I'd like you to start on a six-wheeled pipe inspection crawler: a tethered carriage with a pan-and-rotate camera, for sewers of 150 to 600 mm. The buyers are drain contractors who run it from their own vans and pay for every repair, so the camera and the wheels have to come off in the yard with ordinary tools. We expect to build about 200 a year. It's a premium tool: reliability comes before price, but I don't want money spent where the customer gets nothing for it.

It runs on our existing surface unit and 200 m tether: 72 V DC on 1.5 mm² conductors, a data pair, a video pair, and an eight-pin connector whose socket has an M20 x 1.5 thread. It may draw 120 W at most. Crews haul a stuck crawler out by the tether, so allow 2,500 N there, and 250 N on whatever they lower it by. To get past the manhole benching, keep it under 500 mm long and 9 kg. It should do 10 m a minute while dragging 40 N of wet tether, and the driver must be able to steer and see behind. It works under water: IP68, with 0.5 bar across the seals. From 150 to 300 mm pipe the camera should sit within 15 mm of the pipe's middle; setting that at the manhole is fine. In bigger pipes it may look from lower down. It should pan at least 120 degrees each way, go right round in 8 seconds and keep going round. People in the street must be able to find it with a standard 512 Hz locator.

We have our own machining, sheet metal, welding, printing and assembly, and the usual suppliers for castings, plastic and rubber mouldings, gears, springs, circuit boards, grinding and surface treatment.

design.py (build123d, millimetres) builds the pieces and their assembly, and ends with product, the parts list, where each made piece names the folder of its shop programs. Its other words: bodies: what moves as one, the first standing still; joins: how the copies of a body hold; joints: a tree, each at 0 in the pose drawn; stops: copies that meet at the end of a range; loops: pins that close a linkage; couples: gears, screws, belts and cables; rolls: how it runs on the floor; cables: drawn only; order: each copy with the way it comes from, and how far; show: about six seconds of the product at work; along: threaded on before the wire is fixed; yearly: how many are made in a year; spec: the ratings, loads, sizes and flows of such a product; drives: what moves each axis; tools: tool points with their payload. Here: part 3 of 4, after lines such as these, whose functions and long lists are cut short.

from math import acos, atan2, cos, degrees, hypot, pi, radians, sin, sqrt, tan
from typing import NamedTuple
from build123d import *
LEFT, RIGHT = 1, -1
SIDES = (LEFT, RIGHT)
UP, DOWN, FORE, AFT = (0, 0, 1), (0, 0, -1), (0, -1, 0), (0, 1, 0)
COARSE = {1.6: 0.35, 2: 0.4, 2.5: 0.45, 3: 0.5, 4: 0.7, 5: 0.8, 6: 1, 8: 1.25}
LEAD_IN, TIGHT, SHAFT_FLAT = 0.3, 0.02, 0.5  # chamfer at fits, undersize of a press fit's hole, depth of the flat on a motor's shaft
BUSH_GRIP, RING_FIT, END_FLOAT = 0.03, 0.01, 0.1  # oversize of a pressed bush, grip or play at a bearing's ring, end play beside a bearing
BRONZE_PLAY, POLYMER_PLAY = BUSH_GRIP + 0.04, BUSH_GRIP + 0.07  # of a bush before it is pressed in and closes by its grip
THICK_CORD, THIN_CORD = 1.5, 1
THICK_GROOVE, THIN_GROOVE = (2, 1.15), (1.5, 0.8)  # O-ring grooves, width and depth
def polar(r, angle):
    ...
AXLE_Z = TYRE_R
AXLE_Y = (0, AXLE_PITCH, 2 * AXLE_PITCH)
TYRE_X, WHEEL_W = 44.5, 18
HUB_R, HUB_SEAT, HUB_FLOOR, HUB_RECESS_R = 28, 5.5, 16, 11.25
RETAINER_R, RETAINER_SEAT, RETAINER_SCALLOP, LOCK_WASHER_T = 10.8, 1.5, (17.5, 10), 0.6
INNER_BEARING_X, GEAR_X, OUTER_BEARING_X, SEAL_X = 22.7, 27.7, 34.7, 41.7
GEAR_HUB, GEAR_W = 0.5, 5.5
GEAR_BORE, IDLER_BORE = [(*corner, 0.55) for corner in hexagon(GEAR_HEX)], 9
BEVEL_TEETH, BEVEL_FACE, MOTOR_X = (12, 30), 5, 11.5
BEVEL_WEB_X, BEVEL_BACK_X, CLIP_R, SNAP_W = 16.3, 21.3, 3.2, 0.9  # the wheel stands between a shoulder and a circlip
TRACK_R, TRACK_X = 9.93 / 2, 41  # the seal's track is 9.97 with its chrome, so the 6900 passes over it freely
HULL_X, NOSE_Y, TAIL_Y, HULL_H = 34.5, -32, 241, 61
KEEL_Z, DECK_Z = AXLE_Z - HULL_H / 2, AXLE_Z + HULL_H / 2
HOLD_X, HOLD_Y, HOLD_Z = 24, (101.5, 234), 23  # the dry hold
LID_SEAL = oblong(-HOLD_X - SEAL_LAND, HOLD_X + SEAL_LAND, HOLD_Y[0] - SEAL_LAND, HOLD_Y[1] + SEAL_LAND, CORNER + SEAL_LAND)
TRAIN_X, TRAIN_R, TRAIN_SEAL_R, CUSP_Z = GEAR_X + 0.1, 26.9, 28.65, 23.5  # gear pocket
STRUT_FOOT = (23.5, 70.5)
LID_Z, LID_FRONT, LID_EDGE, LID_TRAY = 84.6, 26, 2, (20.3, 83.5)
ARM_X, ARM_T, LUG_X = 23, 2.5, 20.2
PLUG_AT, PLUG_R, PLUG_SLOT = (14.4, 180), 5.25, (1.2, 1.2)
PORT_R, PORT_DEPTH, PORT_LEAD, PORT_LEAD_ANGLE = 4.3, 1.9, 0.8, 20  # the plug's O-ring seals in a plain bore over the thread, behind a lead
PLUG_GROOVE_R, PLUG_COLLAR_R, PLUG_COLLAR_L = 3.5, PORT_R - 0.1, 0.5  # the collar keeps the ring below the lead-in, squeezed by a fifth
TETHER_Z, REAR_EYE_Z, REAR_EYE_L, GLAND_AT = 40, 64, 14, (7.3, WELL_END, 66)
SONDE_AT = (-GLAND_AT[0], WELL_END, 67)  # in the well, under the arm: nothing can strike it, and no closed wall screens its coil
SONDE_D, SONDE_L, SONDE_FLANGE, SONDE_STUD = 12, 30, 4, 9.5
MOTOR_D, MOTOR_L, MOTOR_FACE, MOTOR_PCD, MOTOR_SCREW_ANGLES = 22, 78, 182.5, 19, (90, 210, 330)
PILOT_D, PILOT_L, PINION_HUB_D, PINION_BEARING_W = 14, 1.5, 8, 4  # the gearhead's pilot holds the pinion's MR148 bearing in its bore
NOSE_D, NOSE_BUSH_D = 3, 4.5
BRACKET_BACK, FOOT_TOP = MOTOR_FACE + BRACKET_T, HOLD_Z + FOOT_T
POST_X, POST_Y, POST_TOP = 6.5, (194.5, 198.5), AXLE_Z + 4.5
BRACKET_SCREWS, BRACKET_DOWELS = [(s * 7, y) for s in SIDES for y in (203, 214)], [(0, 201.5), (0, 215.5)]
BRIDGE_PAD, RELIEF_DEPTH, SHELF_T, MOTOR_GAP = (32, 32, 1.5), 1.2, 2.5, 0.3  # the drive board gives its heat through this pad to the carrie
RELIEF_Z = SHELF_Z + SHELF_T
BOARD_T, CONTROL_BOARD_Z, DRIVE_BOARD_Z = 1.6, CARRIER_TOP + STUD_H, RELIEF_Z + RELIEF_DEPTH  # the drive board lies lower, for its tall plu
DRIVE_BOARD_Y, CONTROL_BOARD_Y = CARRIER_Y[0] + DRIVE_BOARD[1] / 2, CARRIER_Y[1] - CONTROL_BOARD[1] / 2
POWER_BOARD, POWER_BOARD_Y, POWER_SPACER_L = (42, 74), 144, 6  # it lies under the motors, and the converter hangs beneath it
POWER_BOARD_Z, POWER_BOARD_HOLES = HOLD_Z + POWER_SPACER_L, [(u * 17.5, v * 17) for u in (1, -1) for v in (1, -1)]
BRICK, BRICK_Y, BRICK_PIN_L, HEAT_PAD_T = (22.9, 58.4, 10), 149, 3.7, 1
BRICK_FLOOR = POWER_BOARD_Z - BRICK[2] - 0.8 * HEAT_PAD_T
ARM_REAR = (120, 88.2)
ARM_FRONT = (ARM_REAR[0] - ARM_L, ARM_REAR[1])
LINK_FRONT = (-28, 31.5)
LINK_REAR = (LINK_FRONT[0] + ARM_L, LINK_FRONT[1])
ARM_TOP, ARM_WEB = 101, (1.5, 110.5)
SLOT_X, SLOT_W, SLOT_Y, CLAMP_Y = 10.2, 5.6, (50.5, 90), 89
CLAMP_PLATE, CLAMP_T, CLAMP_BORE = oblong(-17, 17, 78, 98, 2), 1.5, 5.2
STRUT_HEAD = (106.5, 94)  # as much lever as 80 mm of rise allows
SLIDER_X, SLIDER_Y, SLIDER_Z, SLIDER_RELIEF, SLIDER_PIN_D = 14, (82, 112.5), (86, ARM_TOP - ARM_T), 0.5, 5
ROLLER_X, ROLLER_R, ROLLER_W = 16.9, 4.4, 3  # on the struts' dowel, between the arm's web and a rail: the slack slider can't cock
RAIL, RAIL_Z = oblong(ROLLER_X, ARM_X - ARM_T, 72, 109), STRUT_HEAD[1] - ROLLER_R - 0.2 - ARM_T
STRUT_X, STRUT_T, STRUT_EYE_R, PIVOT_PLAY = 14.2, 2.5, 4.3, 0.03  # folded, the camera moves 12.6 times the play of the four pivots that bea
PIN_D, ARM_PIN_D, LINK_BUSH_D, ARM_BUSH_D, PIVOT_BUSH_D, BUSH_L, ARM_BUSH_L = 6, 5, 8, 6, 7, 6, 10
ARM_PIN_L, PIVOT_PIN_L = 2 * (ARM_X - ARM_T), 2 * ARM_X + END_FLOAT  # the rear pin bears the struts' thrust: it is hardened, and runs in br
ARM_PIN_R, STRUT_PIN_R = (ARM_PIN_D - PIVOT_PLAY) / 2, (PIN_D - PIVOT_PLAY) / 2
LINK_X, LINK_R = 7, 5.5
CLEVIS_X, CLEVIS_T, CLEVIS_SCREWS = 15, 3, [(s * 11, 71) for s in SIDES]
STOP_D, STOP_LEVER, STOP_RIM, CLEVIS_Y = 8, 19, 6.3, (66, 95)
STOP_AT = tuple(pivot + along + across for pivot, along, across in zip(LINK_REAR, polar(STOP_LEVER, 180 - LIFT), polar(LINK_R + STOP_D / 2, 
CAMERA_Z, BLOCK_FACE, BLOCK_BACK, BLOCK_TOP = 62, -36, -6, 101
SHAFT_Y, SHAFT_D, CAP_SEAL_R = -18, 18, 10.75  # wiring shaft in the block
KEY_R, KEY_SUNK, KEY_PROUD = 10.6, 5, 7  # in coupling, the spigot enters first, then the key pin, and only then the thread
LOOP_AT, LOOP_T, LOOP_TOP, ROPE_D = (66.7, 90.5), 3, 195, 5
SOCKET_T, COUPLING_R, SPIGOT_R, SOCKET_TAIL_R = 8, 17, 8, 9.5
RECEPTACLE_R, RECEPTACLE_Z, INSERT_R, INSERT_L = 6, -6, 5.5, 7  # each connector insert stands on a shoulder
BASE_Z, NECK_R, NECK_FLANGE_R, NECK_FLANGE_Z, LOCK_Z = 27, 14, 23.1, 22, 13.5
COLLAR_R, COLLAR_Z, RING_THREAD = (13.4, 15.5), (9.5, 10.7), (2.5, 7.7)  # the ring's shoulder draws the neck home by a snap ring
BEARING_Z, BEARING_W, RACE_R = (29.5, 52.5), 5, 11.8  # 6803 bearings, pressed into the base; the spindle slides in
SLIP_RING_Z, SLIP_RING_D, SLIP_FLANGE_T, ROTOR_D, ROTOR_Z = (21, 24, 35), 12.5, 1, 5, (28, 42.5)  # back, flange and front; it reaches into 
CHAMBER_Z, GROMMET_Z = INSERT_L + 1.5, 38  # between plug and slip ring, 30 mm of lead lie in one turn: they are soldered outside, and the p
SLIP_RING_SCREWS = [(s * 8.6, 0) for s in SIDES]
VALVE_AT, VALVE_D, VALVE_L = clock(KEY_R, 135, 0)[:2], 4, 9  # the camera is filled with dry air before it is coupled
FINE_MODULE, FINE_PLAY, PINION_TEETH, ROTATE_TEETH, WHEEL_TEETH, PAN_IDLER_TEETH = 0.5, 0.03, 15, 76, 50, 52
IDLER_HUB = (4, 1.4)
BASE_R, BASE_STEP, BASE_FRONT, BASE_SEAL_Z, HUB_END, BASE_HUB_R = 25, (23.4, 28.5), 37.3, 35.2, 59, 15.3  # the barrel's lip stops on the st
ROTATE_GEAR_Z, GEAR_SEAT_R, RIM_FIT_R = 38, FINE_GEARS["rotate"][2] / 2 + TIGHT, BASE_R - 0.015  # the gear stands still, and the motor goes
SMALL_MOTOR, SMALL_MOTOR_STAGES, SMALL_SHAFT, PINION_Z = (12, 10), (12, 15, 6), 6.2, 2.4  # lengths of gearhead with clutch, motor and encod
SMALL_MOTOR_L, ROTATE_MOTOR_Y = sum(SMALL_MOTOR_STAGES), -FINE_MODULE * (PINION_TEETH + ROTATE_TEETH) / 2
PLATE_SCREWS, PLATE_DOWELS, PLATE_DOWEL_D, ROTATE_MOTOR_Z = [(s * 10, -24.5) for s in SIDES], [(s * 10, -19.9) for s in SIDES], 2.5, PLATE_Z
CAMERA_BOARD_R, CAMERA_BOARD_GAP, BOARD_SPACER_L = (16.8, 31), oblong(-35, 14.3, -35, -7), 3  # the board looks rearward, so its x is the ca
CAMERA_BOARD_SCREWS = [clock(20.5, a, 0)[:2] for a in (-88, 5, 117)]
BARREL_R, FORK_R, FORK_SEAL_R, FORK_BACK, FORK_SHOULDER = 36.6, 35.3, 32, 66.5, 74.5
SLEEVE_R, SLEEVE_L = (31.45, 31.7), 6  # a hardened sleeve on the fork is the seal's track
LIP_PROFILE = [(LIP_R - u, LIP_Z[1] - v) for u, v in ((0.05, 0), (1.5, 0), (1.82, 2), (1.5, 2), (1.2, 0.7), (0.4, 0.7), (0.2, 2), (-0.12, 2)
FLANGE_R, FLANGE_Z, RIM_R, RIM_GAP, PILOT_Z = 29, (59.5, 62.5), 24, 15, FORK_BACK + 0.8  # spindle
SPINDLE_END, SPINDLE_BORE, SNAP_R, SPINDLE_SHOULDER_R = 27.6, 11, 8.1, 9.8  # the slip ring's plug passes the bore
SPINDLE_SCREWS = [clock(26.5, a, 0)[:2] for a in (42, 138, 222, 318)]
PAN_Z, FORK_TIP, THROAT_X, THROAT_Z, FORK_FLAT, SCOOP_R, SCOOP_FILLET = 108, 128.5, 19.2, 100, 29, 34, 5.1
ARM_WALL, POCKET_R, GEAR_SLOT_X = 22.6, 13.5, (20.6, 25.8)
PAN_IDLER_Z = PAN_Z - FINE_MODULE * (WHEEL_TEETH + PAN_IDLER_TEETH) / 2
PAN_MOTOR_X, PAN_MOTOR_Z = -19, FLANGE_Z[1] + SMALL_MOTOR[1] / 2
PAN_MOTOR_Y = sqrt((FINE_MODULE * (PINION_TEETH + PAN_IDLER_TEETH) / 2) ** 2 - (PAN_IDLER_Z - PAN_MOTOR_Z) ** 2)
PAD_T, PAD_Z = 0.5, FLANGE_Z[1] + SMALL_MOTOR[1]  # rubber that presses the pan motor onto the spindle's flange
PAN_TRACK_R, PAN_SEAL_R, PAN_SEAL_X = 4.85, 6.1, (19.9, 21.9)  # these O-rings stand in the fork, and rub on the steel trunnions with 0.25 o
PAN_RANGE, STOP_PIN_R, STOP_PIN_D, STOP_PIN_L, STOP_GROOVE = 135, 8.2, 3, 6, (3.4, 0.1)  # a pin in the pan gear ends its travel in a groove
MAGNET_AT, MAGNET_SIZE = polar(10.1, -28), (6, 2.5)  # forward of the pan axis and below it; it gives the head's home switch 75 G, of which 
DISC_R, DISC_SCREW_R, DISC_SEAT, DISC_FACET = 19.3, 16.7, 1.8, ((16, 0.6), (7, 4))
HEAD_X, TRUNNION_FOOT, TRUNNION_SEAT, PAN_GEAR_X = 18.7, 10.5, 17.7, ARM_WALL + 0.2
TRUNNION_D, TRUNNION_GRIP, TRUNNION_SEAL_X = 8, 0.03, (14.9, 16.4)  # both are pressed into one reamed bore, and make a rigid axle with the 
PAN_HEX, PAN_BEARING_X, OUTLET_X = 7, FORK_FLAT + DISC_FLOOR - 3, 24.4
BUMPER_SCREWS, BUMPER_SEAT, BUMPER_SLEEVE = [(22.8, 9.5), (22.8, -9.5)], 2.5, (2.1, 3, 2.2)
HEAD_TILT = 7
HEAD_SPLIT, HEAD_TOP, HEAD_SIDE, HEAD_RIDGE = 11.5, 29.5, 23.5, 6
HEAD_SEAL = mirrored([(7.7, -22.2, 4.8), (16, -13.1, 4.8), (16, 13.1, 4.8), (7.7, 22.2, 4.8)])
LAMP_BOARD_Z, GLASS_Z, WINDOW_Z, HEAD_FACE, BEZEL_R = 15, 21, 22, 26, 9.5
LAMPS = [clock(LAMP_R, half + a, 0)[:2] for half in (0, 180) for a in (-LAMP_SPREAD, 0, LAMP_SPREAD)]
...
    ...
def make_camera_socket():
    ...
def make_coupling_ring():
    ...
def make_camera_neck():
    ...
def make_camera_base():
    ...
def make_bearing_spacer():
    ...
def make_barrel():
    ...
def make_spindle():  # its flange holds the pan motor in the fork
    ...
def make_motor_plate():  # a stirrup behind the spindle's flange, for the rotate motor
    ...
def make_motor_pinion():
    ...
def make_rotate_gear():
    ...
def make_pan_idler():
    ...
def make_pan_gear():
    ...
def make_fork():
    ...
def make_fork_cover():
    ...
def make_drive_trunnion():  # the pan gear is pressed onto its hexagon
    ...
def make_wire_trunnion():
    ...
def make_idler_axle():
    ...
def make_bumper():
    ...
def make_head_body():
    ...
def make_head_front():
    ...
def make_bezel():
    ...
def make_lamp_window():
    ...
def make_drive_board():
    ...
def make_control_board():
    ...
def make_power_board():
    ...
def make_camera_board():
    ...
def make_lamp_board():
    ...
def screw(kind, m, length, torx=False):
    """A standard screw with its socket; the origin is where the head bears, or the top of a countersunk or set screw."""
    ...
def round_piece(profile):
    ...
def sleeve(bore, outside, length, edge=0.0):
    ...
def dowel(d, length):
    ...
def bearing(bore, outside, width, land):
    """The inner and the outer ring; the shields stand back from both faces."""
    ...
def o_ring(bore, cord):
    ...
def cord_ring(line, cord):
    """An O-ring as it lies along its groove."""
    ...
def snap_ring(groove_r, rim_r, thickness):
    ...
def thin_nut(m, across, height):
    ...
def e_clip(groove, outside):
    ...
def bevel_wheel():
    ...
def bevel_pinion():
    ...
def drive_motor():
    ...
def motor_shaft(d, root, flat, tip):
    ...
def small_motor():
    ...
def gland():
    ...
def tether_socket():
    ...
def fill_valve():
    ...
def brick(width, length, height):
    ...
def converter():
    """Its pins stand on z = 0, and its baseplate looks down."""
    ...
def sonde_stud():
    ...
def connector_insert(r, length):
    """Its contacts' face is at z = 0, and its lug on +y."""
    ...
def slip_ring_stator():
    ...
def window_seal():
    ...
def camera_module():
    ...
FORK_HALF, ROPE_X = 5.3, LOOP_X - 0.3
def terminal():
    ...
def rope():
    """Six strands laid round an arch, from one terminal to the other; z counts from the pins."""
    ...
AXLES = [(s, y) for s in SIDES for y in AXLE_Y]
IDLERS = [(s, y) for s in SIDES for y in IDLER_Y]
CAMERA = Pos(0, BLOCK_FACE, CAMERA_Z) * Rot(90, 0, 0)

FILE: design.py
HEAD = CAMERA * Pos(0, 0, PAN_Z) * Rot(-HEAD_TILT, 0, 0)
CAMERA_CARD = CAMERA * Pos(0, 0, FLANGE_Z[0] - BOARD_SPACER_L) * Rot(0, 180, 0)
PAN_LINE = degrees(atan2(-PAN_MOTOR_Y, PAN_IDLER_Z - PAN_MOTOR_Z))
PAN_GEAR_TURN = 180 + HEAD_TILT
PAN_IDLER_TURN = meshed(PAN_GEAR_TURN, WHEEL_TEETH, PAN_IDLER_TEETH, 0)


def outward(s, x, y, z=AXLE_Z):
    """On a cross axis, looking out of the side s."""
    return on((s * x, y, z), (s, 0, 0), AFT)


def seats(holes, name, frame=Location(), lift=0.0):
    """Where the screws of a piece's named holes bear."""
    return [frame * on(Vector(p) + Vector(h.way) * ((h.counterbore[1] if h.counterbore else 0) - lift), -Vector(h.way)) for h in holes if h.name == name for p in h.at]


def in_right_arm(x, y, z, turn=0):
    """On a cross axis of the pan train; the angle counts from rearward."""
    return CAMERA * on((-x, y, z), (-1, 0, 0), DOWN) * Rot(0, 0, turn)


def at_disc(s, z=0):
    return CAMERA * on((s * (FORK_FLAT + z), 0, PAN_Z), (s, 0, 0), (0, 0, -s))


def trunnion_axis(s, x=0):
    return HEAD * on((s * x, 0, 0), (s, 0, 0), UP)


def spot(frame, *point):
    return [round(v, 3) for v in (frame * Pos(*point)).position]


def heading(frame, *way):
    return [round(v, 5) for v in (frame * Pos(*way)).position - frame.position]


if __name__ == "__main__":
    inner_bearing, outer_bearing = bearing(10, 19, 5, 12.9), bearing(10, 22, 6, 13.8)
    spindle_bearing, pan_bearing, pinion_bearing = bearing(17, 26, BEARING_W, 19.9), bearing(6, 10, 3, 7), bearing(PINION_HUB_D, PILOT_D, PINION_BEARING_W, 9.4)
    drive_motors, drive_shafts = ([on((s * MOTOR_X, MOTOR_FACE, AXLE_Z), AFT, (side or s, 0, 0)) for s in SIDES] for side in (RIGHT, None))
    small_motors = [CAMERA * on((0, ROTATE_MOTOR_Y, ROTATE_MOTOR_Z), DOWN, (1, 0, 0)), in_right_arm(-PAN_MOTOR_X, PAN_MOTOR_Y, PAN_MOTOR_Z, 90)]
    pinions = [small_motors[0] * Pos(0, 0, PINION_Z) * Rot(0, 0, meshed(0, ROTATE_TEETH, PINION_TEETH, 90)),
               in_right_arm(PINION_Z - PAN_MOTOR_X, PAN_MOTOR_Y, PAN_MOTOR_Z, meshed(PAN_IDLER_TURN, PAN_IDLER_TEETH, PINION_TEETH, PAN_LINE))]
    bumpers = [CAMERA * Pos(0, 0, FORK_TIP) * Rot(0, 0, a) for a in (0, 180)]
    thick_sag, thin_sag = THICK_GROOVE[1] - THICK_CORD / 2, THIN_GROOVE[1] - THIN_CORD / 2

    def copies(piece, places):
        return [place * piece for place in places]

    def on_axles(piece, x, turn=0):
        return copies(piece, [outward(s, x, y) * Rot(0, 0, turn) for s, y in AXLES])

    def on_camera(piece, *zs):
        return copies(piece, [CAMERA * Pos(0, 0, z) for z in zs])

    assembly = Compound(children=[
        Location() * make_hull(),  # Hull-1
        Location() * make_left_cover(),  # Left cover-1
        Location() * make_right_cover(),  # Right cover-1
        *copies(cord_ring(train_line(TRAIN_SEAL_R), THICK_CORD), [Plane.YZ.offset(s * (HULL_X + thick_sag)).location for s in SIDES]),  # Cover seal
        *copies(screw("sunk", 4, 14), seats(cover_holes(LEFT) + cover_holes(RIGHT), "cover screws")),  # Cover screw
        Location() * make_lid(),  # Lid-1
        Pos(0, 0, DECK_Z + thick_sag) * cord_ring(wire(path(LID_SEAL)), THICK_CORD),  # Lid seal-1
        *copies(screw("pan", 3, 12, torx=True), seats(LID_HOLES, "lid screws")),  # Lid screw
        Pos(*PLUG_AT, LID_TRAY[1]) * Rot(0, 0, 40) * make_fill_plug(),  # Fill plug-1
        Pos(*PLUG_AT, LID_TRAY[1] - (PLUG_COLLAR_L + PORT_DEPTH) / 2) * o_ring(2 * PLUG_GROOVE_R, THIN_CORD),  # Plug seal-1
        on((*PLUG_AT, DECK_Z), DOWN) * fill_valve(),  # Fill valve-1
        Location() * make_left_cheek(),  # Left cheek-1
        Location() * make_right_cheek(),  # Right cheek-1
        *copies(screw("pan", 3, 8, torx=True), seats(cheek_holes(LEFT) + cheek_holes(RIGHT), "cheek screws")),  # Cheek screw

        *copies(make_axle(), [outward(s, 0, y) for s, y in AXLES if y != AXLE_Y[2]]),  # Axle
        *copies(make_drive_axle(), [outward(s, 0, AXLE_Y[2]) for s in SIDES]),  # Drive axle
        *on_axles(inner_bearing[0], INNER_BEARING_X),  # Hull bearing inner ring
        *on_axles(inner_bearing[1], INNER_BEARING_X),  # Hull bearing outer ring
        *on_axles(outer_bearing[0], OUTER_BEARING_X),  # Cover bearing inner ring
        *on_axles(outer_bearing[1], OUTER_BEARING_X),  # Cover bearing outer ring
        *on_axles(round_piece([(9.5, 0), (10.7, 0), (11.1, 0.5), (11.1, 7), (5.6, 7), (TRACK_R - 0.1, 6.4), (5.6, 5), (TRACK_R - 0.15, 2.2), (5.6, 1), (7, 1), (7, 5.5), (9.5, 5.5)]), SEAL_X),  # Axle seal
        *on_axles(make_axle_gear(), GEAR_X),  # Axle gear
        *copies(make_idler_gear(), [outward(s, GEAR_X + GEAR_HUB, y) for s, y in IDLERS]),  # Idler gear
        *copies(sleeve(PIN_D + BRONZE_PLAY, IDLER_BORE + BUSH_GRIP, 6.5, 0.3), [outward(s, TRAIN_X + 0.1, y) for s, y in IDLERS]),  # Idler bush
        *copies(dowel(PIN_D, 14), [outward(s, HOLD_X, y) for s, y in IDLERS]),  # Idler pin
        *on_axles(make_hub(), TYRE_X),  # Hub
        *on_axles(make_tyre(), TYRE_X),  # Tyre
        *on_axles(make_wheel_retainer(), TYRE_X + HUB_FLOOR, 50),  # Wheel retainer
        *on_axles(sleeve(5.3, 9, LOCK_WASHER_T), TYRE_X + HUB_FLOOR + RETAINER_SEAT),  # Wheel lock washer
        *on_axles(screw("cap", 5, 10), TYRE_X + HUB_FLOOR + RETAINER_SEAT + LOCK_WASHER_T),  # Wheel screw
        *on_axles(o_ring(8.2, THICK_CORD), TYRE_X + HUB_FLOOR + 5.2),  # Wheel screw ring
        *copies(bevel_wheel(), [outward(s, MOTOR_X, AXLE_Y[2]) for s in SIDES]),  # Bevel wheel
        *copies(snap_ring(CLIP_R, 4.7, 0.8), [outward(s, BEVEL_WEB_X - 0.8, AXLE_Y[2]) for s in SIDES]),  # Bevel clip
        *copies(bevel_pinion(), [on((s * MOTOR_X, AXLE_Y[2], AXLE_Z), FORE, (s, 0, 0)) for s in SIDES]),  # Bevel pinion
        *copies(drive_motor(), drive_motors),  # Drive motor
        *copies(motor_shaft(4, -3.9, 1.3, 9.5), drive_shafts),  # Drive motor shaft
        Location() * make_motor_bracket(),  # Motor bracket-1
        *copies(pinion_bearing[0], [motor * Pos(0, 0, PILOT_L) for motor in drive_motors]),  # Pinion bearing inner ring
        *copies(pinion_bearing[1], [motor * Pos(0, 0, PILOT_L) for motor in drive_motors]),  # Pinion bearing outer ring
        *copies(sleeve(NOSE_D + BUSH_GRIP + RING_FIT, NOSE_BUSH_D + BUSH_GRIP, POST_Y[1] - POST_Y[0], 0.2), [on((s * MOTOR_X, POST_Y[0], AXLE_Z), AFT) for s in SIDES]),  # Pinion bush
        *copies(screw("sunk", 2, 10), seats(BRACKET_HOLES, "motor screws")),  # Drive motor screw
        *copies(dowel(4, 10), [Pos(x, y, HOLD_Z - 5) for x, y in BRACKET_DOWELS]),  # Bracket dowel
        *copies(screw("cap", 3, 10), [Pos(x, y, FOOT_TOP) for x, y in BRACKET_SCREWS]),  # Bracket screw

        Location() * make_board_carrier(),  # Board carrier-1
        *copies(screw("sunk", 3, 8), seats(CARRIER_HOLES, "carrier screws")),  # Carrier screw
        Pos(0, DRIVE_BOARD_Y, RELIEF_Z) * brick(*BRIDGE_PAD),  # Bridge pad-1
        Pos(0, DRIVE_BOARD_Y, DRIVE_BOARD_Z) * make_drive_board(),  # Drive board-1
        Pos(0, CONTROL_BOARD_Y, CONTROL_BOARD_Z) * make_control_board(),  # Control board-1
        *copies(screw("cap", 2.5, 6), seats(CARRIER_HOLES, "board screws", lift=BOARD_T)),  # Board screw
        Pos(0, POWER_BOARD_Y, POWER_BOARD_Z) * make_power_board(),  # Power board-1
        *copies(sleeve(2.7, 5, POWER_SPACER_L), seats(HULL_HOLES, "power board screws")),  # Power board spacer
        *copies(screw("cap", 2.5, 12), seats(HULL_HOLES, "power board screws", lift=POWER_SPACER_L + BOARD_T)),  # Power board screw
        Pos(0, BRICK_Y, POWER_BOARD_Z) * converter(),  # Converter-1
        Pos(0, BRICK_Y, BRICK_FLOOR) * brick(22, 56, HEAT_PAD_T),  # Heat pad-1
        on(SONDE_AT, FORE, (1, 0, 0)) * round_piece([(0, SONDE_FLANGE), (SONDE_D / 2, SONDE_FLANGE), (SONDE_D / 2, SONDE_L, 3), (0, SONDE_L)]),  # Sonde-1
        on(SONDE_AT, FORE, (1, 0, 0)) * sonde_stud(),  # Sonde stud-1
        on((SONDE_AT[0], HOLD_Y[0], SONDE_AT[2]), AFT, (1, 0, 0)) * thin_nut(8, 13, 4),  # Sonde nut-1
        Pos(-3, 226.5, HOLD_Z) * brick(26, 13, 6),  # Desiccant-1
        on((0, TAIL_Y, TETHER_Z), AFT) * tether_socket(),  # Tether socket-1
        on((0, TAIL_Y, REAR_EYE_Z), AFT) * round_piece([(0, -REAR_EYE_L), (6, -REAR_EYE_L), (6, 0), (8, 0), (8, 4), (7, 5), (4.5, 5), (4, 4), (0, 4)]),  # Rear camera-1
        on((0, HOLD_Y[1], REAR_EYE_Z), FORE, (1, 0, 0)) * thin_nut(12, 18, 6),  # Rear camera nut-1
        *copies(gland(), [on(GLAND_AT, FORE), on((0, BLOCK_BACK, CAMERA_Z), AFT)]),  # Lead gland

        Location() * make_upper_arm(),  # Upper arm-1
        *copies(make_roller_rail(), [Pos(0, 0, RAIL_Z), Pos(0, 0, RAIL_Z + ARM_T) * Rot(0, 180, 0)]),  # Roller rail
        outward(LEFT, -ARM_PIN_L / 2, *ARM_FRONT) * make_arm_pin(),  # Arm pin-1
        outward(LEFT, -PIVOT_PIN_L / 2, *ARM_REAR) * make_pivot_pin(),  # Pivot pin-1
        *copies(sleeve(2 * ARM_PIN_R + POLYMER_PLAY, ARM_BUSH_D + BUSH_GRIP, ARM_BUSH_L, 0.15), [outward(s, LUG_X - ARM_BUSH_L, *ARM_FRONT) for s in SIDES]),  # Arm bush
        *copies(sleeve(ARM_PIN_D + BUSH_GRIP, PIVOT_BUSH_D + BUSH_GRIP, ARM_BUSH_L, LEAD_IN), [outward(s, LUG_X - ARM_BUSH_L, *ARM_REAR) for s in SIDES]),  # Pivot bush
        *copies(screw("cap", 3, 6), seats(ARM_HOLES, "rear pivot", lift=END_FLOAT / 2)),  # Rear pivot screw
        *copies(screw("sunk", 3, 8), seats(ARM_HOLES, "front pivot")),  # Front pivot screw
        Location() * make_slider(),  # Slider-1
        outward(LEFT, -20, *STRUT_HEAD) * dowel(SLIDER_PIN_D, 40),  # Slider dowel-1
        *copies(make_slider_roller(), [outward(s, ROLLER_X, *STRUT_HEAD) for s in SIDES]),  # Slider roller
        Pos(0, 0, ARM_TOP) * make_clamp_plate(),  # Clamp plate-1
        *copies(sleeve(5.3, 10, 1), [Pos(s * SLOT_X, CLAMP_Y, ARM_TOP + CLAMP_T) for s in SIDES]),  # Clamp washer
        *copies(screw("button", 5, 14), [Pos(s * SLOT_X, CLAMP_Y, ARM_TOP + CLAMP_T + 1) for s in SIDES]),  # Clamp screw
        *copies(make_strut(), [Pos(STRUT_X, 0, 0), Pos(-STRUT_X - STRUT_T, 0, 0)]),  # Strut
        *copies(make_strut_pin(), [outward(s, 0, *STRUT_FOOT) for s in SIDES]),  # Strut pin
        Location() * make_lower_link(),  # Lower link-1
        *copies(sleeve(PIN_D + POLYMER_PLAY, LINK_BUSH_D + BUSH_GRIP, BUSH_L), [outward(s, LINK_X - BUSH_L, *at) for at in (LINK_REAR, LINK_FRONT) for s in SIDES]),  # Link bush
        Location() * make_link_clevis(),  # Link clevis-1
        outward(LEFT, -CLEVIS_X, *LINK_REAR) * dowel(PIN_D, 2 * CLEVIS_X),  # Clevis dowel-1
        outward(LEFT, -CLEVIS_X, *STOP_AT) * dowel(STOP_D, 2 * CLEVIS_X),  # Stop dowel-1
        *copies(screw("cap", 4, 10), seats(CLEVIS_HOLES, "clevis screws")),  # Clevis screw
        Location() * make_camera_block(),  # Camera block-1
        Location() * make_block_foot(),  # Block foot-1
        outward(LEFT, -11, *LINK_FRONT) * dowel(PIN_D, 22),  # Foot dowel-1
        *copies(screw("cap", 4, 20, torx=True), seats(FOOT_HOLES, "foot screws")),  # Foot screw
        Location() * make_block_cap(),  # Block cap-1
        Pos(0, SHAFT_Y, BLOCK_TOP + thick_sag) * o_ring(20, THICK_CORD),  # Cap seal-1
        *copies(screw("raised", 4, 10, torx=True), seats(CAP_HOLES, "cap screws")),  # Cap screw

        *copies(make_loop_bracket(), [Pos(HULL_X, 0, 0), Pos(-HULL_X - LOOP_T, 0, 0)]),  # Loop bracket
        *copies(terminal(), [Pos(s * ROPE_X, *LOOP_AT) for s in SIDES]),  # Rope terminal
        Pos(0, *LOOP_AT) * rope(),  # Rope-1
        *copies(round_piece([(0, -12.4), (2.2, -12.4), (2.5, -12.1), (2.5, -11.4), (2, -11.4), (2, -10.65), (2.5, -10.65), (2.5, 0), (4, 0), (4, 1.1), (3.6, 1.5), (0, 1.5)]), [outward(s, ROPE_X + FORK_HALF, *LOOP_AT) for s in SIDES]),  # Loop pin
        *copies(e_clip(4, 9), [outward(s, ROPE_X - FORK_HALF - 0.75, *LOOP_AT) * Rot(0, 0, -90 * s) for s in SIDES]),  # Loop clip
        *copies(sleeve(5.3, 10, 0.5), [outward(s, HULL_X - 0.55, *LOOP_AT) for s in SIDES]),  # Loop wave washer

        CAMERA * make_camera_socket(),  # Camera socket-1
        *on_camera(o_ring(17.4, THIN_CORD), -3.75),  # Socket seal
        *copies(screw("cap", 3, 10), seats(SOCKET_HOLES, "socket screws", CAMERA)),  # Socket screw
        CAMERA * Pos(0, KEY_R, SOCKET_T - KEY_SUNK) * dowel(3, KEY_SUNK + KEY_PROUD),  # Key pin-1

        CAMERA * Pos(0, 0, -END_FLOAT / 2) * Rot(0, 180, 0) * connector_insert(RECEPTACLE_R, -RECEPTACLE_Z - END_FLOAT / 2),  # Camera receptacle-1
        CAMERA * connector_insert(INSERT_R, INSERT_L),  # Camera plug-1
        CAMERA * make_coupling_ring(),  # Coupling ring-1
        *on_camera(snap_ring(*COLLAR_R, COLLAR_Z[1] - COLLAR_Z[0]), COLLAR_Z[0]),  # Neck snap ring
        *copies(screw("set", 4, 8), seats(RING_HOLES, "lock screw", CAMERA, NECK_R + 8 - 25)),  # Ring screw
        *copies(screw("set", 2, 3), seats(RING_HOLES, "grub screw", CAMERA, NECK_FLANGE_R + 3 - 27)),  # Ring grub screw
        CAMERA * make_camera_neck(),  # Camera neck-1
        *on_camera(o_ring(14.4, THIN_CORD), 2.45, 5.35),  # Spigot seal
        *on_camera(o_ring(31.5, THIN_CORD), BASE_Z - thin_sag),  # Neck seal
        *copies(screw("sunk", 2.5, 10), seats(NECK_HOLES, "neck screws", CAMERA)),  # Neck screw
        CAMERA * Pos(*VALVE_AT, SOCKET_T + 0.3) * round_piece([(0, 2), (1, 2), (1, 0), (VALVE_D / 2, 0), (VALVE_D / 2, VALVE_L - 0.5), (VALVE_D / 2 - 0.3, VALVE_L), (0, VALVE_L)]),  # Camera valve-1
        CAMERA * slip_ring_stator(),  # Slip ring stator-1
        *on_camera(dowel(ROTOR_D, ROTOR_Z[1] - ROTOR_Z[0]), ROTOR_Z[0]),  # Slip ring rotor
        *copies(screw("cap", 2, 5), [CAMERA * Pos(u, v, SLIP_RING_Z[1] + SLIP_FLANGE_T) for u, v in SLIP_RING_SCREWS]),  # Slip ring screw
        *on_camera(sleeve(ROTOR_D - 0.1, SPINDLE_BORE + 0.2, 3, 0.5), GROMMET_Z),  # Rotor grommet
        CAMERA * make_camera_base(),  # Camera base-1
        *on_camera(o_ring(47.5, THICK_CORD), BASE_SEAL_Z),  # Base seal
        *on_camera(spindle_bearing[0], *BEARING_Z),  # Spindle bearing inner ring
        *on_camera(spindle_bearing[1], *BEARING_Z),  # Spindle bearing outer ring
        *on_camera(make_bearing_spacer(), BEARING_Z[0] + BEARING_W),  # Bearing spacer
        *on_camera(make_rotate_gear(), ROTATE_GEAR_Z),  # Rotate gear
        *copies(sleeve(2.2, 4.5, BOARD_SPACER_L), [CAMERA_CARD * Pos(u, v, -BOARD_SPACER_L) for u, v in CAMERA_BOARD_SCREWS]),  # Board spacer
        CAMERA_CARD * make_camera_board(),  # Camera board-1
        *copies(screw("cap", 2, 8), [CAMERA_CARD * Pos(u, v, BOARD_T) for u, v in CAMERA_BOARD_SCREWS]),  # Camera board screw
        CAMERA * make_motor_plate(),  # Motor plate-1
        *copies(dowel(PLATE_DOWEL_D, 6), [CAMERA * Pos(u, v, FLANGE_Z[0] - 3) for u, v in PLATE_DOWELS]),  # Plate dowel
        *copies(screw("cap", 2.5, 20), seats(PLATE_HOLES, "plate screws", CAMERA)),  # Plate screw
        *copies(screw("sunk", 1.6, 4), seats(PLATE_HOLES, "motor screws", CAMERA)),  # Camera motor screw
        *copies(small_motor(), small_motors),  # Camera motor
        *copies(motor_shaft(3, -2.9 - PINION_Z, 0, SMALL_SHAFT - PINION_Z), pinions),  # Camera motor shaft
        *copies(make_motor_pinion(), pinions),  # Motor pinion
        CAMERA * make_barrel(),  # Barrel-1
        CAMERA * round_piece(LIP_PROFILE),  # Fork seal-1
        *copies(screw("button", 2.5, 8), seats(BARREL_HOLES, "barrel screw", CAMERA)),  # Barrel screw

        CAMERA * make_spindle(),  # Spindle-1
        *on_camera(snap_ring(SNAP_R, 9.6, 0.8), BEARING_Z[0] - 0.8),  # Spindle snap ring
        CAMERA * Pos(-10, -9.5, FLANGE_Z[1]) * brick(13, 12, 4),  # Camera desiccant-1
        *copies(screw("cap", 2.5, 12), [CAMERA * on((u, v, FLANGE_Z[0]), DOWN) for u, v in SPINDLE_SCREWS]),  # Spindle screw
        CAMERA * make_fork(),  # Fork-1
        *on_camera(sleeve(2 * SLEEVE_R[0], 2 * SLEEVE_R[1], SLEEVE_L, 0.15), FORK_SHOULDER - SLEEVE_L),  # Wear sleeve
        in_right_arm(ARM_WALL - MAGNET_SIZE[1], MAGNET_AT[1], PAN_Z + MAGNET_AT[0]) * sleeve(0, *MAGNET_SIZE, 0.15),  # Home magnet-1
        in_right_arm(GEAR_SLOT_X[0] + 0.2 + IDLER_HUB[1], 0, PAN_IDLER_Z, PAN_IDLER_TURN) * make_pan_idler(),  # Pan idler-1
        CAMERA * Pos(PAN_MOTOR_X + SMALL_MOTOR_L / 2, PAN_MOTOR_Y, PAD_Z) * brick(20, 6, PAD_T),  # Motor pad-1
        in_right_arm(FORK_FLAT, 0, PAN_IDLER_Z, 115) * make_idler_axle(),  # Idler axle-1
        in_right_arm(FORK_FLAT - 0.4, 0, PAN_IDLER_Z) * o_ring(5, THIN_CORD),  # Idler axle seal-1
        *copies(make_fork_cover(), [at_disc(s) for s in SIDES]),  # Fork cover
        *copies(o_ring(25.4, THIN_CORD), [at_disc(s, -1.45) for s in SIDES]),  # Fork cover seal
        in_right_arm(FORK_FLAT - 0.4, 0, PAN_Z - DISC_SCREW_R) * o_ring(2, THIN_CORD),  # Cover screw seal-1
        *copies(screw("pan", 2, 4), [p for s in SIDES for p in seats(DISC_HOLES, "cover screws", at_disc(s))]),  # Fork cover screw
        *copies(pan_bearing[0], [trunnion_axis(s, PAN_BEARING_X) for s in SIDES]),  # Pan bearing inner ring
        *copies(pan_bearing[1], [trunnion_axis(s, PAN_BEARING_X) for s in SIDES]),  # Pan bearing outer ring
        *copies(make_bumper(), bumpers),  # Bumper
        *copies(sleeve(*BUMPER_SLEEVE), [frame * Pos(*at) for frame in bumpers for at in BUMPER_SCREWS]),  # Bumper sleeve
        *copies(screw("pan", 2, 6), [frame * Pos(*at, BUMPER_SLEEVE[2]) for frame in bumpers for at in BUMPER_SCREWS]),  # Bumper screw

        trunnion_axis(LEFT) * make_wire_trunnion(),  # Wire trunnion-1
        trunnion_axis(RIGHT) * make_drive_trunnion(),  # Drive trunnion-1
        *copies(o_ring(9.5, THICK_CORD), [trunnion_axis(s, sum(PAN_SEAL_X) / 2) for s in SIDES]),  # Trunnion seal
        *copies(o_ring(6.4, THIN_CORD), [trunnion_axis(s, sum(TRUNNION_SEAL_X) / 2) for s in SIDES]),  # Trunnion seat seal
        trunnion_axis(LEFT) * on((0, 2, OUTLET_X), AFT) * sleeve(2.6, 2.96, 2),  # Wire bush-1
        trunnion_axis(RIGHT, PAN_GEAR_X) * make_pan_gear(),  # Pan gear-1
        trunnion_axis(RIGHT, PAN_GEAR_X) * Pos(STOP_PIN_R, 0, 0) * dowel(STOP_PIN_D, STOP_PIN_L),  # Pan stop pin-1
        HEAD * make_head_body(),  # Head body-1
        HEAD * Pos(0, 0, HEAD_SPLIT - thin_sag) * cord_ring(wire(path(HEAD_SEAL)), THIN_CORD),  # Head seal-1
        *copies(screw("cap", 2, 12), seats(HEAD_HOLES, "front screws", HEAD)),  # Head screw
        HEAD * make_head_front(),  # Head front-1
        HEAD * Pos(0, 0, GLASS_Z - thin_sag) * o_ring(13, THIN_CORD),  # Glass seal-1
        HEAD * Pos(0, 0, GLASS_Z) * sleeve(0, 16, 2),  # Window glass-1
        HEAD * Pos(0, 0, GLASS_Z + 2) * make_bezel(),  # Bezel-1
        *copies(make_lamp_window(), [HEAD * Pos(0, 0, WINDOW_Z) * Rot(0, 0, a) for a in (0, 180)]),  # Lamp window
        *copies(window_seal(), [HEAD * Pos(0, 0, WINDOW_Z) * Rot(0, 0, a) for a in (0, 180)]),  # Window potting
        *copies(round_piece([(2.7, 0), (3.2, 0), (4, 5), (4, 6.9), (3.7, 6.9)]), [HEAD * Pos(u, v, LAMP_BOARD_Z) for u, v in LAMPS]),  # Lamp optic
        HEAD * Pos(0, 0, LAMP_BOARD_Z - BOARD_T) * make_lamp_board(),  # Lamp board-1
        *copies(screw("cap", 2, 6), [HEAD * on((u, v, LAMP_BOARD_Z - BOARD_T - MODULE_EAR_T), DOWN) for u, v in LAMP_BOARD_SCREWS]),  # Lamp board screw
        HEAD * camera_module(),  # Camera module-1
    ])


# ---------------------------------------------------------------- the product
def named(piece, *numbers):
    return [f"{piece}-{n}" for n in numbers or (1,)]


def first(piece, count, start=1):
    return named(piece, *range(start, start + count))


def rings(bearing_name, n):
    return [f"{bearing_name} {ring} ring-{n}" for ring in ("inner", "outer")]


def thread(d, pitch, a, b, male=False):
    return {"male": male, "d": d, "pitch": pitch, "from": list(a), "to": list(b)}


def made(name, material, finish, **more):
    return {name: {"folder": name.lower().replace(" ", "_"), "material": material, "finish": finish, **more}}


def bought(names, what, finish=None, material=None, grams=None, **more):
    facts = {"bought": what, "finish": finish, "material": material, "grams": grams, **more}
    return {name: {k: v for k, v in facts.items() if v} for name in names.split(", ")}


def torx_screw(name, what, m, length, grams, sunk=0):
    return bought(name, f"Torx {what}, M{m} x {length}", "stainless steel", STEEL, grams, threads=[thread(m, COARSE[m], (0, 0, -sunk), (0, 0, -length), True)])


def put(names, way, travel=40):
    return {"put": [names] if isinstance(names, str) else names, "from": list(way), "travel": travel}


def group(name, *steps):
    return {"group": name, "steps": [{"put": steps[0]}, *steps[1:]]}


def hinge(name, parent, body, at, axis=(1, 0, 0), **more):
    return {"name": name, "type": "hinge", "on": parent, "moves": body, "at": list(at), "axis": list(axis), **more}


def mesh(follows, drive, ratio, *between):
    return {"follows": follows, "drive": drive, "ratio": ratio, "between": list(between)}


def run(body, *points, frame=Location()):
    """Points of a cable on one body."""
    return [(body, Vector(spot(frame, *point))) for point in points]


def cable(d, finish, points, start=None, end=None):
    """A cable through points, each on its body; it leaves along start and arrives along end."""
    legs = [(b - a).normalized() for (_, a), (_, b) in zip(points, points[1:])]
    ways = [Vector(start or legs[0]), *[(a + b).normalized() for a, b in zip(legs, legs[1:])], Vector(end or legs[-1])]
    return {"d": d, "finish": finish, "through": [[body, list(at), [round(v, 3) for v in way]] for (body, at), way in zip(points, ways)]}


ALU, STEEL, FREE_STEEL, SHEET, GEAR_STEEL, BRASS = "aluminium 6061-T6", "stainless steel 316", "stainless steel 303", "stainless steel 304", "alloy steel 42CrMo4", "brass C360"
PIN_STEEL = "stainless steel 420"
BRIGHT, BLACK, POLISHED, RUBBER = "#dedfdb anodised aluminium", "#17181b anodised aluminium", "polished stainless steel", "black rubber"
SIDE_NAME = {LEFT: "left", RIGHT: "right"}
WHEELS = [f"{SIDE_NAME[s]} {place} wheel" for s in SIDES for place in ("front", "middle", "rear")]
IDLER_NAMES = [f"{SIDE_NAME[s]} {place} idler" for s in SIDES for place in ("front", "rear")]
AXLE_COPIES = ["Axle-1", "Axle-2", "Drive axle-1", "Axle-3", "Axle-4", "Drive axle-2"]
DRIVE_MOTOR = "DC motor 22 mm, 24 V 25 W, planetary gearhead 83:1, 120 rpm 1.5 N m, Hall encoder"
CAMERA_MOTOR = "DC motor 12 mm, 12 V 1 W, gearhead 380:1, 65 rpm 0.1 N m, clutch that slips at 0.17 N m, Hall encoder"
SONDE = "sonde 512 Hz 12 V 1 W, potted in a plastic shell on a stainless M8 feed-through with sealing ring, IP68"
LOOK, BEHIND = heading(HEAD, 0, 0, 1), heading(HEAD, 0, 0, -1)

PIECES = {
    **made("Hull", ALU, "#c9c5b4 anodised aluminium"), **made("Left cover", ALU, BRIGHT), **made("Right cover", ALU, BRIGHT), **made("Lid", ALU, BLACK),
    **made("Fill plug", FREE_STEEL, POLISHED, threads=[thread(8, 0.75, (0, 0, -4.5), (0, 0, -PORT_DEPTH), True)]),
    **made("Left cheek", "acetal (POM)", "black plastic"), **made("Right cheek", "acetal (POM)", "black plastic"),
    **made("Motor bracket", ALU, "aluminium"), **made("Board carrier", ALU, "aluminium"),
    **made("Axle", STEEL, "chrome"), **made("Drive axle", STEEL, "chrome"),
    **made("Axle gear", GEAR_STEEL, "blackened steel"), **made("Idler gear", GEAR_STEEL, "blackened steel"),
    **made("Hub", FREE_STEEL, "stainless steel"), **made("Tyre", "rubber NR", "#2f3035 rubber"), **made("Wheel retainer", FREE_STEEL, POLISHED),
    **made("Upper arm", SHEET, POLISHED), **made("Clamp plate", SHEET, POLISHED), **made("Slider", ALU, BLACK), **made("Strut", SHEET, POLISHED),
    **made("Strut pin", PIN_STEEL, "stainless steel"), **made("Arm pin", FREE_STEEL, "stainless steel"), **made("Lower link", ALU, BLACK), **made("Link clevis", ALU, BLACK),
    **made("Camera block", ALU, BRIGHT), **made("Block foot", FREE_STEEL, POLISHED), **made("Block cap", ALU, "#1c2840 anodised aluminium"), **made("Loop bracket", SHEET, POLISHED),
    **made("Camera socket", FREE_STEEL, "stainless steel", threads=[thread(34, 1.5, (0, 0, 0), (0, 0, SOCKET_T), True)]),
    **made("Coupling ring", FREE_STEEL, POLISHED, threads=[thread(34, 1.5, (0, 0, RING_THREAD[0]), (0, 0, RING_THREAD[1]))]),
    **made("Camera neck", ALU, BRIGHT), **made("Camera base", ALU, BRIGHT), **made("Bearing spacer", ALU, "aluminium"), **made("Barrel", ALU, BLACK),
    **made("Spindle", FREE_STEEL, "stainless steel"), **made("Motor plate", ALU, "aluminium"),
    **made("Motor pinion", FREE_STEEL, "stainless steel"), **made("Rotate gear", BRASS, "brass"), **made("Pan idler", BRASS, "brass"), **made("Pan gear", FREE_STEEL, "stainless steel"),
    **made("Fork", ALU, BRIGHT), **made("Fork cover", FREE_STEEL, POLISHED), **made("Drive trunnion", FREE_STEEL, "stainless steel"), **made("Wire trunnion", FREE_STEEL, "stainless steel"),
    **made("Idler axle", FREE_STEEL, POLISHED, threads=[thread(5, 0.5, (0, 0, -3.3), (0, 0, -1.3), True)]), **made("Bumper", "rubber NBR", "#33363b rubber"),
    **made("Head body", ALU, BRIGHT), **made("Head front", ALU, BLACK), **made("Bezel", FREE_STEEL, POLISHED), **made("Lamp window", "acrylic", "clear"),
    **made("Drive board", "FR4", "green"), **made("Control board", "FR4", "green"), **made("Camera board", "FR4", "green"), **made("Lamp board", "FR4", "white"),
    **made("Pivot pin", PIN_STEEL, "stainless steel"), **made("Slider roller", "acetal (POM)", "black plastic"), **made("Roller rail", SHEET, POLISHED), **made("Power board", "FR4", "green"),

    **{name: {"bought": size, "finish": "stainless steel", "material": STEEL} for names, size in (
        ("Cover screw", "ISO10642 M4x14"), ("Carrier screw, Front pivot screw", "ISO10642 M3x8"), ("Neck screw", "ISO10642 M2.5x10"),
        ("Drive motor screw", "ISO10642 M2x10"), ("Clamp screw", "ISO7380 M5x14"), ("Barrel screw", "ISO7380 M2.5x8"),
        ("Wheel screw", "ISO4762 M5x10"), ("Clevis screw", "ISO4762 M4x10"), ("Socket screw, Bracket screw", "ISO4762 M3x10"), ("Rear pivot screw", "ISO4762 M3x6"),
        ("Plate screw", "ISO4762 M2.5x20"), ("Spindle screw, Power board screw", "ISO4762 M2.5x12"), ("Board screw", "ISO4762 M2.5x6"), ("Head screw", "ISO4762 M2x12"), ("Camera board screw", "ISO4762 M2x8"),
        ("Lamp board screw", "ISO4762 M2x6"), ("Slip ring screw", "ISO4762 M2x5"), ("Bumper screw", "ISO7045 M2x6"), ("Ring screw", "ISO4026 M4x8"), ("Ring grub screw", "ISO4026 M2x3"),
        ("Idler pin", "ISO2338 6x14"), ("Clevis dowel", "ISO2338 6x30"), ("Stop dowel", "ISO2338 8x30"), ("Foot dowel", "ISO2338 6x22"), ("Key pin", "ISO2338 3x12"),
        ("Bracket dowel", "ISO2338 4x10"), ("Plate dowel", "ISO2338 2.5x6"), ("Pan stop pin", "ISO2338 3x6"), ("Rear camera nut", "ISO4035 M12x1"), ("Sonde nut", "ISO4035 M8"),
        ("Clamp washer", "ISO7089 M5"), ("Loop wave washer", "DIN137 M5"), ("Loop clip", "DIN6799 4")) for name in names.split(", ")},
    **{name: {"bought": f"ORING {size}", "finish": RUBBER, "material": "rubber NBR"} for name, size in (
        ("Plug seal", "7x1"), ("Wheel screw ring", "8.2x1.5"), ("Cap seal", "20x1.5"), ("Socket seal", "17.4x1"), ("Spigot seal", "14.4x1"), ("Neck seal", "31.5x1"), ("Base seal", "47.5x1.5"),
        ("Cover screw seal", "2x1"), ("Idler axle seal", "5x1"), ("Fork cover seal", "25.4x1"), ("Trunnion seal", "9.5x1.5"), ("Trunnion seat seal", "6.4x1"), ("Glass seal", "13x1"))},
    **bought("Cover seal", "O-ring 200 x 1.5, laid in its groove", RUBBER, "rubber NBR", 1.4),
    **bought("Lid seal", "O-ring 114 x 1.5, laid in its groove", RUBBER, "rubber NBR", 0.8),
    **bought("Head seal", "O-ring 40 x 1, laid in its groove", RUBBER, "rubber NBR", 0.1),
    **bought("Fork seal", "spring-energised PTFE rotary seal 63.4 x 66.8 x 2, light spring of 0.2 N/mm", "white plastic", "PTFE", 0.8, flexible=True),  # with the fill it drags 0.17 N m
    **bought("Wear sleeve", "hardened thin-wall shaft sleeve 62.9 x 63.4 x 6", "stainless steel", "stainless spring steel 301", 2.3),
    **bought("Axle seal", "double-lip shaft seal 10 x 22 x 7", RUBBER, "rubber NBR", 4),
    **bought("Fork cover screw", "self-sealing pan head screw M2 x 4, with an O-ring under its head", "stainless steel", STEEL, 0.2, threads=[thread(2, 0.4, (0, 0, 0), (0, 0, -4), True)]),
    **bought("Camera motor screw", "countersunk screw M1.6 x 4", "stainless steel", STEEL, 0.1, threads=[thread(1.6, 0.35, (0, 0, -0.8), (0, 0, -4), True)]),
    **torx_screw("Lid screw", "pan head screw ISO 14583", 3, 12, 1), **torx_screw("Cheek screw", "pan head screw ISO 14583", 3, 8, 0.8),
    **torx_screw("Foot screw", "cap screw ISO 14579", 4, 20, 2.7), **torx_screw("Cap screw", "raised countersunk screw ISO 14584", 4, 10, 1.4, sunk=2.5),
    **bought("Hull bearing inner ring, Hull bearing outer ring", "BEARING 6800"), **bought("Cover bearing inner ring, Cover bearing outer ring", "BEARING 6900"),
    **bought("Spindle bearing inner ring, Spindle bearing outer ring", "BEARING 6803"), **bought("Home magnet", "MAGNET 6x2.5"),
    **bought("Pinion bearing inner ring", "ball bearing MR148, 8 x 14 x 4", "steel", "bearing steel 100Cr6", 0.6),
    **bought("Pinion bearing outer ring", "ball bearing MR148, 8 x 14 x 4", "steel", "bearing steel 100Cr6", 1.5),
    **bought("Pan bearing inner ring", "ball bearing MR106, 6 x 10 x 3", "steel", "bearing steel 100Cr6", 0.2),
    **bought("Pan bearing outer ring", "ball bearing MR106, 6 x 10 x 3", "steel", "bearing steel 100Cr6", 0.6),
    **bought("Spindle snap ring", "snap ring for a 17 mm shaft", "steel", "stainless spring steel 301", 0.5, flexible=True),
    **bought("Neck snap ring", "snap ring for a 28 mm shaft", "steel", "stainless spring steel 301", 1.7, flexible=True),
    **bought("Bevel clip", "circlip for a 7 mm shaft", "steel", "stainless spring steel 301", 0.2, flexible=True),
    **bought("Board spacer", "nylon spacer 2.2 x 4.5 x 3", "white plastic", "PA6", 0.04),
    **bought("Power board spacer", "nylon spacer 2.7 x 5 x 6", "white plastic", "PA6", 0.1),
    **bought("Slider dowel", "hardened stainless dowel pin ISO 8734 C1, 5 x 40", "stainless steel", PIN_STEEL, 6.1),
    **bought("Pivot bush", "wrapped bronze bush ISO 3547, 5 x 7 x 10, CuSn8, greased", "bronze", "phosphor bronze", 1.7),
    **bought("Idler bush", "oiled sintered bronze bush 6 x 9 x 6.5", "bronze", "sintered bronze", 1.5),
    **bought("Pinion bush", "wrapped PTFE-lined bronze bush 3 x 4.5 x 4", "bronze", "phosphor bronze", 0.3),
    **bought("Wheel lock washer", "serrated lock washer 5.3 x 9 x 0.6", "stainless steel", STEEL, 0.2),
    **bought("Bumper sleeve", "spacer sleeve 2.1 x 3 x 2.2", "stainless steel", STEEL, 0.06), **bought("Wire bush", "nylon cable bush 2.6 x 3 x 2", "white plastic", "PA6", 0.01),
    **bought("Motor pad", "self-adhesive rubber pad 20 x 6 x 0.5", RUBBER, "rubber NBR", 0.07),
    **bought("Arm bush", "polymer plain bush 5 x 6 x 10", "grey plastic", "acetal (POM)", 0.12), **bought("Link bush", "polymer plain bush 6 x 8 x 6", "grey plastic", "acetal (POM)", 0.2),
    **bought("Bevel wheel", "hardened bevel gear, module 1, 30 teeth, hexagon bore 8, greased for life", "blackened steel", "case-hardening steel 16MnCr5", 19),
    **bought("Bevel pinion", "hardened bevel gear, module 1, 12 teeth, bore 4 with flat, ground journals 8 and 3", "blackened steel", "case-hardening steel 16MnCr5", 5),
    **bought("Drive motor", DRIVE_MOTOR, "steel", "steel C45", 175, threads=[thread(2, 0.4, (*polar(MOTOR_PCD / 2, a), 0), (*polar(MOTOR_PCD / 2, a), -5.2)) for a in MOTOR_SCREW_ANGLES]),
    **bought("Drive motor shaft", DRIVE_MOTOR, "steel", "steel C45", 1.2),
    **bought("Camera motor", CAMERA_MOTOR, "steel", "steel C45", 15, threads=[thread(1.6, 0.35, (s * 4.5, 0, 0), (s * 4.5, 0, -2.8)) for s in SIDES]),
    **bought("Camera motor shaft", CAMERA_MOTOR, "steel", "steel C45", 0.5),
    **bought("Slip ring stator, Slip ring rotor", "capsule slip ring 12.5 mm with rear flange, 8 ways, 2 A", "black plastic", "PC", 3),
    **bought("Rotor grommet", "slit rubber grommet 5 x 11 x 3", RUBBER, "rubber NBR", 0.3),
    **bought("Converter", "isolated DC-DC converter 36 to 75 V in, 24 V 150 W out, eighth brick with baseplate", "black plastic", "PBT-GF30", 45),
    **bought("Heat pad", "soft thermal pad 22 x 56 x 1, 3 W/m K", "grey rubber", "silicone", 3),
    **bought("Bridge pad", "soft insulating thermal pad 32 x 32 x 1.5, 3 W/m K, self-adhesive on one side", "grey rubber", "silicone", 4),
    **bought("Sonde", SONDE, "black plastic", "PA6", 12), **bought("Sonde stud", SONDE, "stainless steel", STEEL, 6, threads=[thread(8, 1.25, (0, 0, 0), (0, 0, -SONDE_STUD), True)]),
    **bought("Desiccant", "silica gel pack 2 g", "white plastic", "PA6", 2), **bought("Camera desiccant", "silica gel pack 0.5 g", "white plastic", "PA6", 0.6),
    **bought("Camera valve", "press-in check valve 4 x 9 for filling with air, opens at 2 bar", "stainless steel", STEEL, 0.6),
    **bought("Fill valve", "air fill valve M8 x 0.75 with sealing ring", "brass", BRASS, 3, threads=[thread(8, 0.75, (0, 0, 0), (0, 0, -3.2), True)]),
    **bought("Tether socket", "sealed tether connector with sealing ring, 8 pins, 150 V 5 A, IP68, M20 x 1.5, 2.5 kN load sleeve", "stainless steel", STEEL, 70, threads=[thread(20, 1.5, (0, 0, 0), (0, 0, -11), True)]),
    **bought("Rear camera", "sealed rear camera with LEDs and sealing ring, 12 V 1 W, IP68, M12 x 1", "stainless steel", STEEL, 14, threads=[thread(12, 1, (0, 0, 0), (0, 0, -REAR_EYE_L), True)]),
    **bought("Lead gland", "cable gland M8 x 1.25 with sealing ring, for 5 mm cable, IP68", "nickel", BRASS, 7, threads=[thread(8, 1.25, (0, 0, 0), (0, 0, -4), True)]),
    **bought("Camera receptacle", "keyed connector insert, 8 gold pads, 2 A, 12 mm", "black plastic", "PBT-GF30", 2), **bought("Camera plug", "keyed connector insert, 8 gold spring pins, 2 A, 11 mm", "black plastic", "PBT-GF30", 2),
    **bought("Camera module", "colour camera module 15 x 20 with 12 mm autofocus lens, 12 V 1 W", "black plastic", "PC", 10),
    **bought("Window glass", "sapphire window 16 x 2", "clear", "glass", 1.6), **bought("Lamp optic", "LED reflector cone 8 mm", "white plastic", "PC", 0.1),
    **bought("Window potting", "clear flexible polyurethane resin, poured round a lamp window", "clear", "resin", 0.03),
    **bought("Rope", "stainless wire rope 5 mm, 7 x 7", "stainless steel", STEEL, 21), **bought("Rope terminal", "swage fork terminal for 5 mm rope", POLISHED, STEEL, 15),
    **bought("Loop pin", "clevis pin 5 x 12 with groove", POLISHED, STEEL, 2.4),
}
PIECES["Lid"]["threads"] = [thread(8, 0.75, (*PLUG_AT, DECK_Z), (*PLUG_AT, LID_TRAY[1] - PORT_DEPTH))]
PIECES["Fork"]["threads"] = [thread(5, 0.5, (0.8 - FORK_FLAT, 0, PAN_IDLER_Z), (-GEAR_SLOT_X[1], 0, PAN_IDLER_Z))]

BODIES = {
    "hull": ["Hull-1"],
    **{wheel: [AXLE_COPIES[k], *[f"{piece}-{k + 1}" for piece in ("Hull bearing inner ring", "Cover bearing inner ring", "Axle gear", "Hub", "Tyre", "Wheel retainer", "Wheel lock washer", "Wheel screw", "Wheel screw ring")],
               *[f"{piece}-{k // 3 + 1}" for piece in ("Bevel wheel", "Bevel clip") if k % 3 == 2]] for k, wheel in enumerate(WHEELS)},
    **{idler: [f"Idler gear-{k + 1}", f"Idler bush-{k + 1}"] for k, idler in enumerate(IDLER_NAMES)},
    **{f"{SIDE_NAME[s]} motor": [f"{piece}-{k + 1}" for piece in ("Drive motor shaft", "Bevel pinion", "Pinion bearing inner ring")] for k, s in enumerate(SIDES)},
    "arm": ["Upper arm-1", *first("Roller rail", 2), "Arm pin-1", "Pivot pin-1", *first("Rear pivot screw", 2), *first("Front pivot screw", 2)],
    "slider": ["Slider-1", "Slider dowel-1", "Clamp plate-1", *first("Clamp washer", 2), *first("Clamp screw", 2)],
    "left strut": ["Strut-1"], "right strut": ["Strut-2"], "left roller": ["Slider roller-1"], "right roller": ["Slider roller-2"],
    "link": ["Lower link-1", *first("Link bush", 4)],
    "loop": ["Rope-1", *[c for piece in ("Rope terminal", "Loop pin", "Loop clip", "Loop wave washer") for c in first(piece, 2)]],
    "block": [c for piece, count in (
        ("Camera block", 1), ("Block foot", 1), ("Foot dowel", 1), ("Foot screw", 2), ("Block cap", 1), ("Cap seal", 1), ("Cap screw", 2), ("Camera socket", 1), ("Socket seal", 1), ("Socket screw", 3),
        ("Key pin", 1), ("Camera receptacle", 1), ("Camera plug", 1), ("Coupling ring", 1), ("Neck snap ring", 1), ("Ring screw", 2), ("Ring grub screw", 1), ("Camera neck", 1), ("Spigot seal", 2),
        ("Neck seal", 1), ("Neck screw", 3), ("Camera valve", 1), ("Slip ring stator", 1), ("Slip ring screw", 2), ("Camera base", 1), ("Base seal", 1), ("Spindle bearing outer ring", 2),
        ("Bearing spacer", 1), ("Rotate gear", 1), ("Barrel", 1), ("Fork seal", 1), ("Barrel screw", 6)) for c in first(piece, count)] + ["Lead gland-2", *first("Arm bush", 2)],
    "rotate motor": ["Camera motor shaft-1", "Motor pinion-1"],

    "fork": [c for piece, count in (
        ("Fork", 1), ("Wear sleeve", 1), ("Spindle", 1), ("Spindle snap ring", 1), ("Spindle bearing inner ring", 2), ("Slip ring rotor", 1), ("Rotor grommet", 1), ("Spindle screw", 4),
        ("Board spacer", 3), ("Camera board", 1), ("Camera board screw", 3), ("Camera desiccant", 1), ("Motor plate", 1), ("Plate dowel", 2), ("Plate screw", 2), ("Camera motor", 2),
        ("Camera motor screw", 2), ("Motor pad", 1), ("Idler axle", 1), ("Idler axle seal", 1), ("Home magnet", 1), ("Trunnion seal", 2), ("Fork cover", 2), ("Fork cover seal", 2),
        ("Fork cover screw", 4), ("Pan bearing outer ring", 2), ("Cover screw seal", 1), ("Bumper", 2), ("Bumper sleeve", 4), ("Bumper screw", 4)) for c in first(piece, count)],
    "pan motor": ["Camera motor shaft-2", "Motor pinion-2"],
    "pan idler": ["Pan idler-1"],
    "head": [c for piece, count in (
        ("Head body", 1), ("Wire trunnion", 1), ("Drive trunnion", 1), ("Trunnion seat seal", 2), ("Wire bush", 1), ("Pan gear", 1), ("Pan stop pin", 1), ("Pan bearing inner ring", 2), ("Head seal", 1), ("Head screw", 4),
        ("Head front", 1), ("Glass seal", 1), ("Window glass", 1), ("Bezel", 1), ("Lamp window", 2), ("Window potting", 2), ("Lamp optic", 6), ("Lamp board", 1), ("Lamp board screw", 2), ("Camera module", 1)) for c in first(piece, count)],
}

JOINS = [
    *[join for k, shaft in enumerate(AXLE_COPIES, 1) for cover in ["Left cover-1" if k < 4 else "Right cover-1"] for join in (
        [f"Hull bearing inner ring-{k}", shaft, "press"], [f"Cover bearing inner ring-{k}", shaft, "press"], [f"Axle seal-{k}", cover, "press"], [f"Tyre-{k}", f"Hub-{k}", "overmould"],
        [f"Wheel screw ring-{k}", f"Wheel screw-{k}", "press"])],
    *[join for k in range(1, 5) for join in ([f"Idler pin-{k}", "Hull-1", "press"], [f"Idler bush-{k}", f"Idler gear-{k}", "press"], [f"Link bush-{k}", "Lower link-1", "press"])],
    *[join for k in (1, 2) for join in (
        [f"Pinion bearing inner ring-{k}", f"Bevel pinion-{k}", "press"], [f"Pinion bush-{k}", "Motor bracket-1", "press"], [f"Bracket dowel-{k}", "Hull-1", "press"], [f"Bevel clip-{k}", f"Drive axle-{k}", "snap"],
        [f"Arm bush-{k}", "Camera block-1", "press"], [f"Pivot bush-{k}", "Lid-1", "press"],
        [f"Roller rail-{k}", "Upper arm-1", "weld"],  # TIG, along the underside
        [f"Strut pin-{k}", "Hull-1", "glue"], [f"Rope terminal-{k}", "Rope-1", "crimp"], [f"Motor pinion-{k}", f"Camera motor shaft-{k}", "glue"], [f"Plate dowel-{k}", "Motor plate-1", "press"],
        [f"Spindle bearing outer ring-{k}", "Camera base-1", "press"], [f"Pan bearing outer ring-{k}", f"Fork cover-{k}", "press"], [f"Lamp window-{k}", "Head front-1", "glue"],
        [f"Window potting-{k}", f"Lamp window-{k}", "glue"], [f"Window potting-{k}", "Head front-1", "glue"])],
    *[[optic, "Head front-1", "glue"] for optic in first("Lamp optic", 6)],
    ["Desiccant-1", "Hull-1", "glue"], ["Bridge pad-1", "Board carrier-1", "glue"], ["Converter-1", "Power board-1", "solder"],
    ["Wire trunnion-1", "Head body-1", "press"], ["Drive trunnion-1", "Head body-1", "press"], ["Pan gear-1", "Drive trunnion-1", "press"],
    ["Slider dowel-1", "Slider-1", "press"], ["Clevis dowel-1", "Link clevis-1", "press"], ["Stop dowel-1", "Link clevis-1", "press"], ["Foot dowel-1", "Block foot-1", "press"], ["Key pin-1", "Camera socket-1", "press"],
    ["Camera receptacle-1", "Camera socket-1", "glue"], ["Camera plug-1", "Camera neck-1", "glue"], ["Camera valve-1", "Camera neck-1", "press"], ["Neck snap ring-1", "Camera neck-1", "snap"],
    ["Rotor grommet-1", "Slip ring rotor-1", "press"], ["Rotor grommet-1", "Spindle-1", "press"], ["Camera desiccant-1", "Spindle-1", "glue"],
    ["Rotate gear-1", "Camera base-1", "press"], ["Spindle snap ring-1", "Spindle-1", "snap"], ["Bezel-1", "Head front-1", "press"], ["Motor pad-1", "Fork-1", "glue"],
    ["Wire bush-1", "Wire trunnion-1", "glue"], ["Fork seal-1", "Barrel-1", "snap"], ["Wear sleeve-1", "Fork-1", "press"], ["Home magnet-1", "Fork-1", "glue"], ["Pan stop pin-1", "Pan gear-1", "press"],
]

LIFT_AXIS, PAN_ENDS = (-1, 0, 0), [-PAN_RANGE - HEAD_TILT, PAN_RANGE - HEAD_TILT]
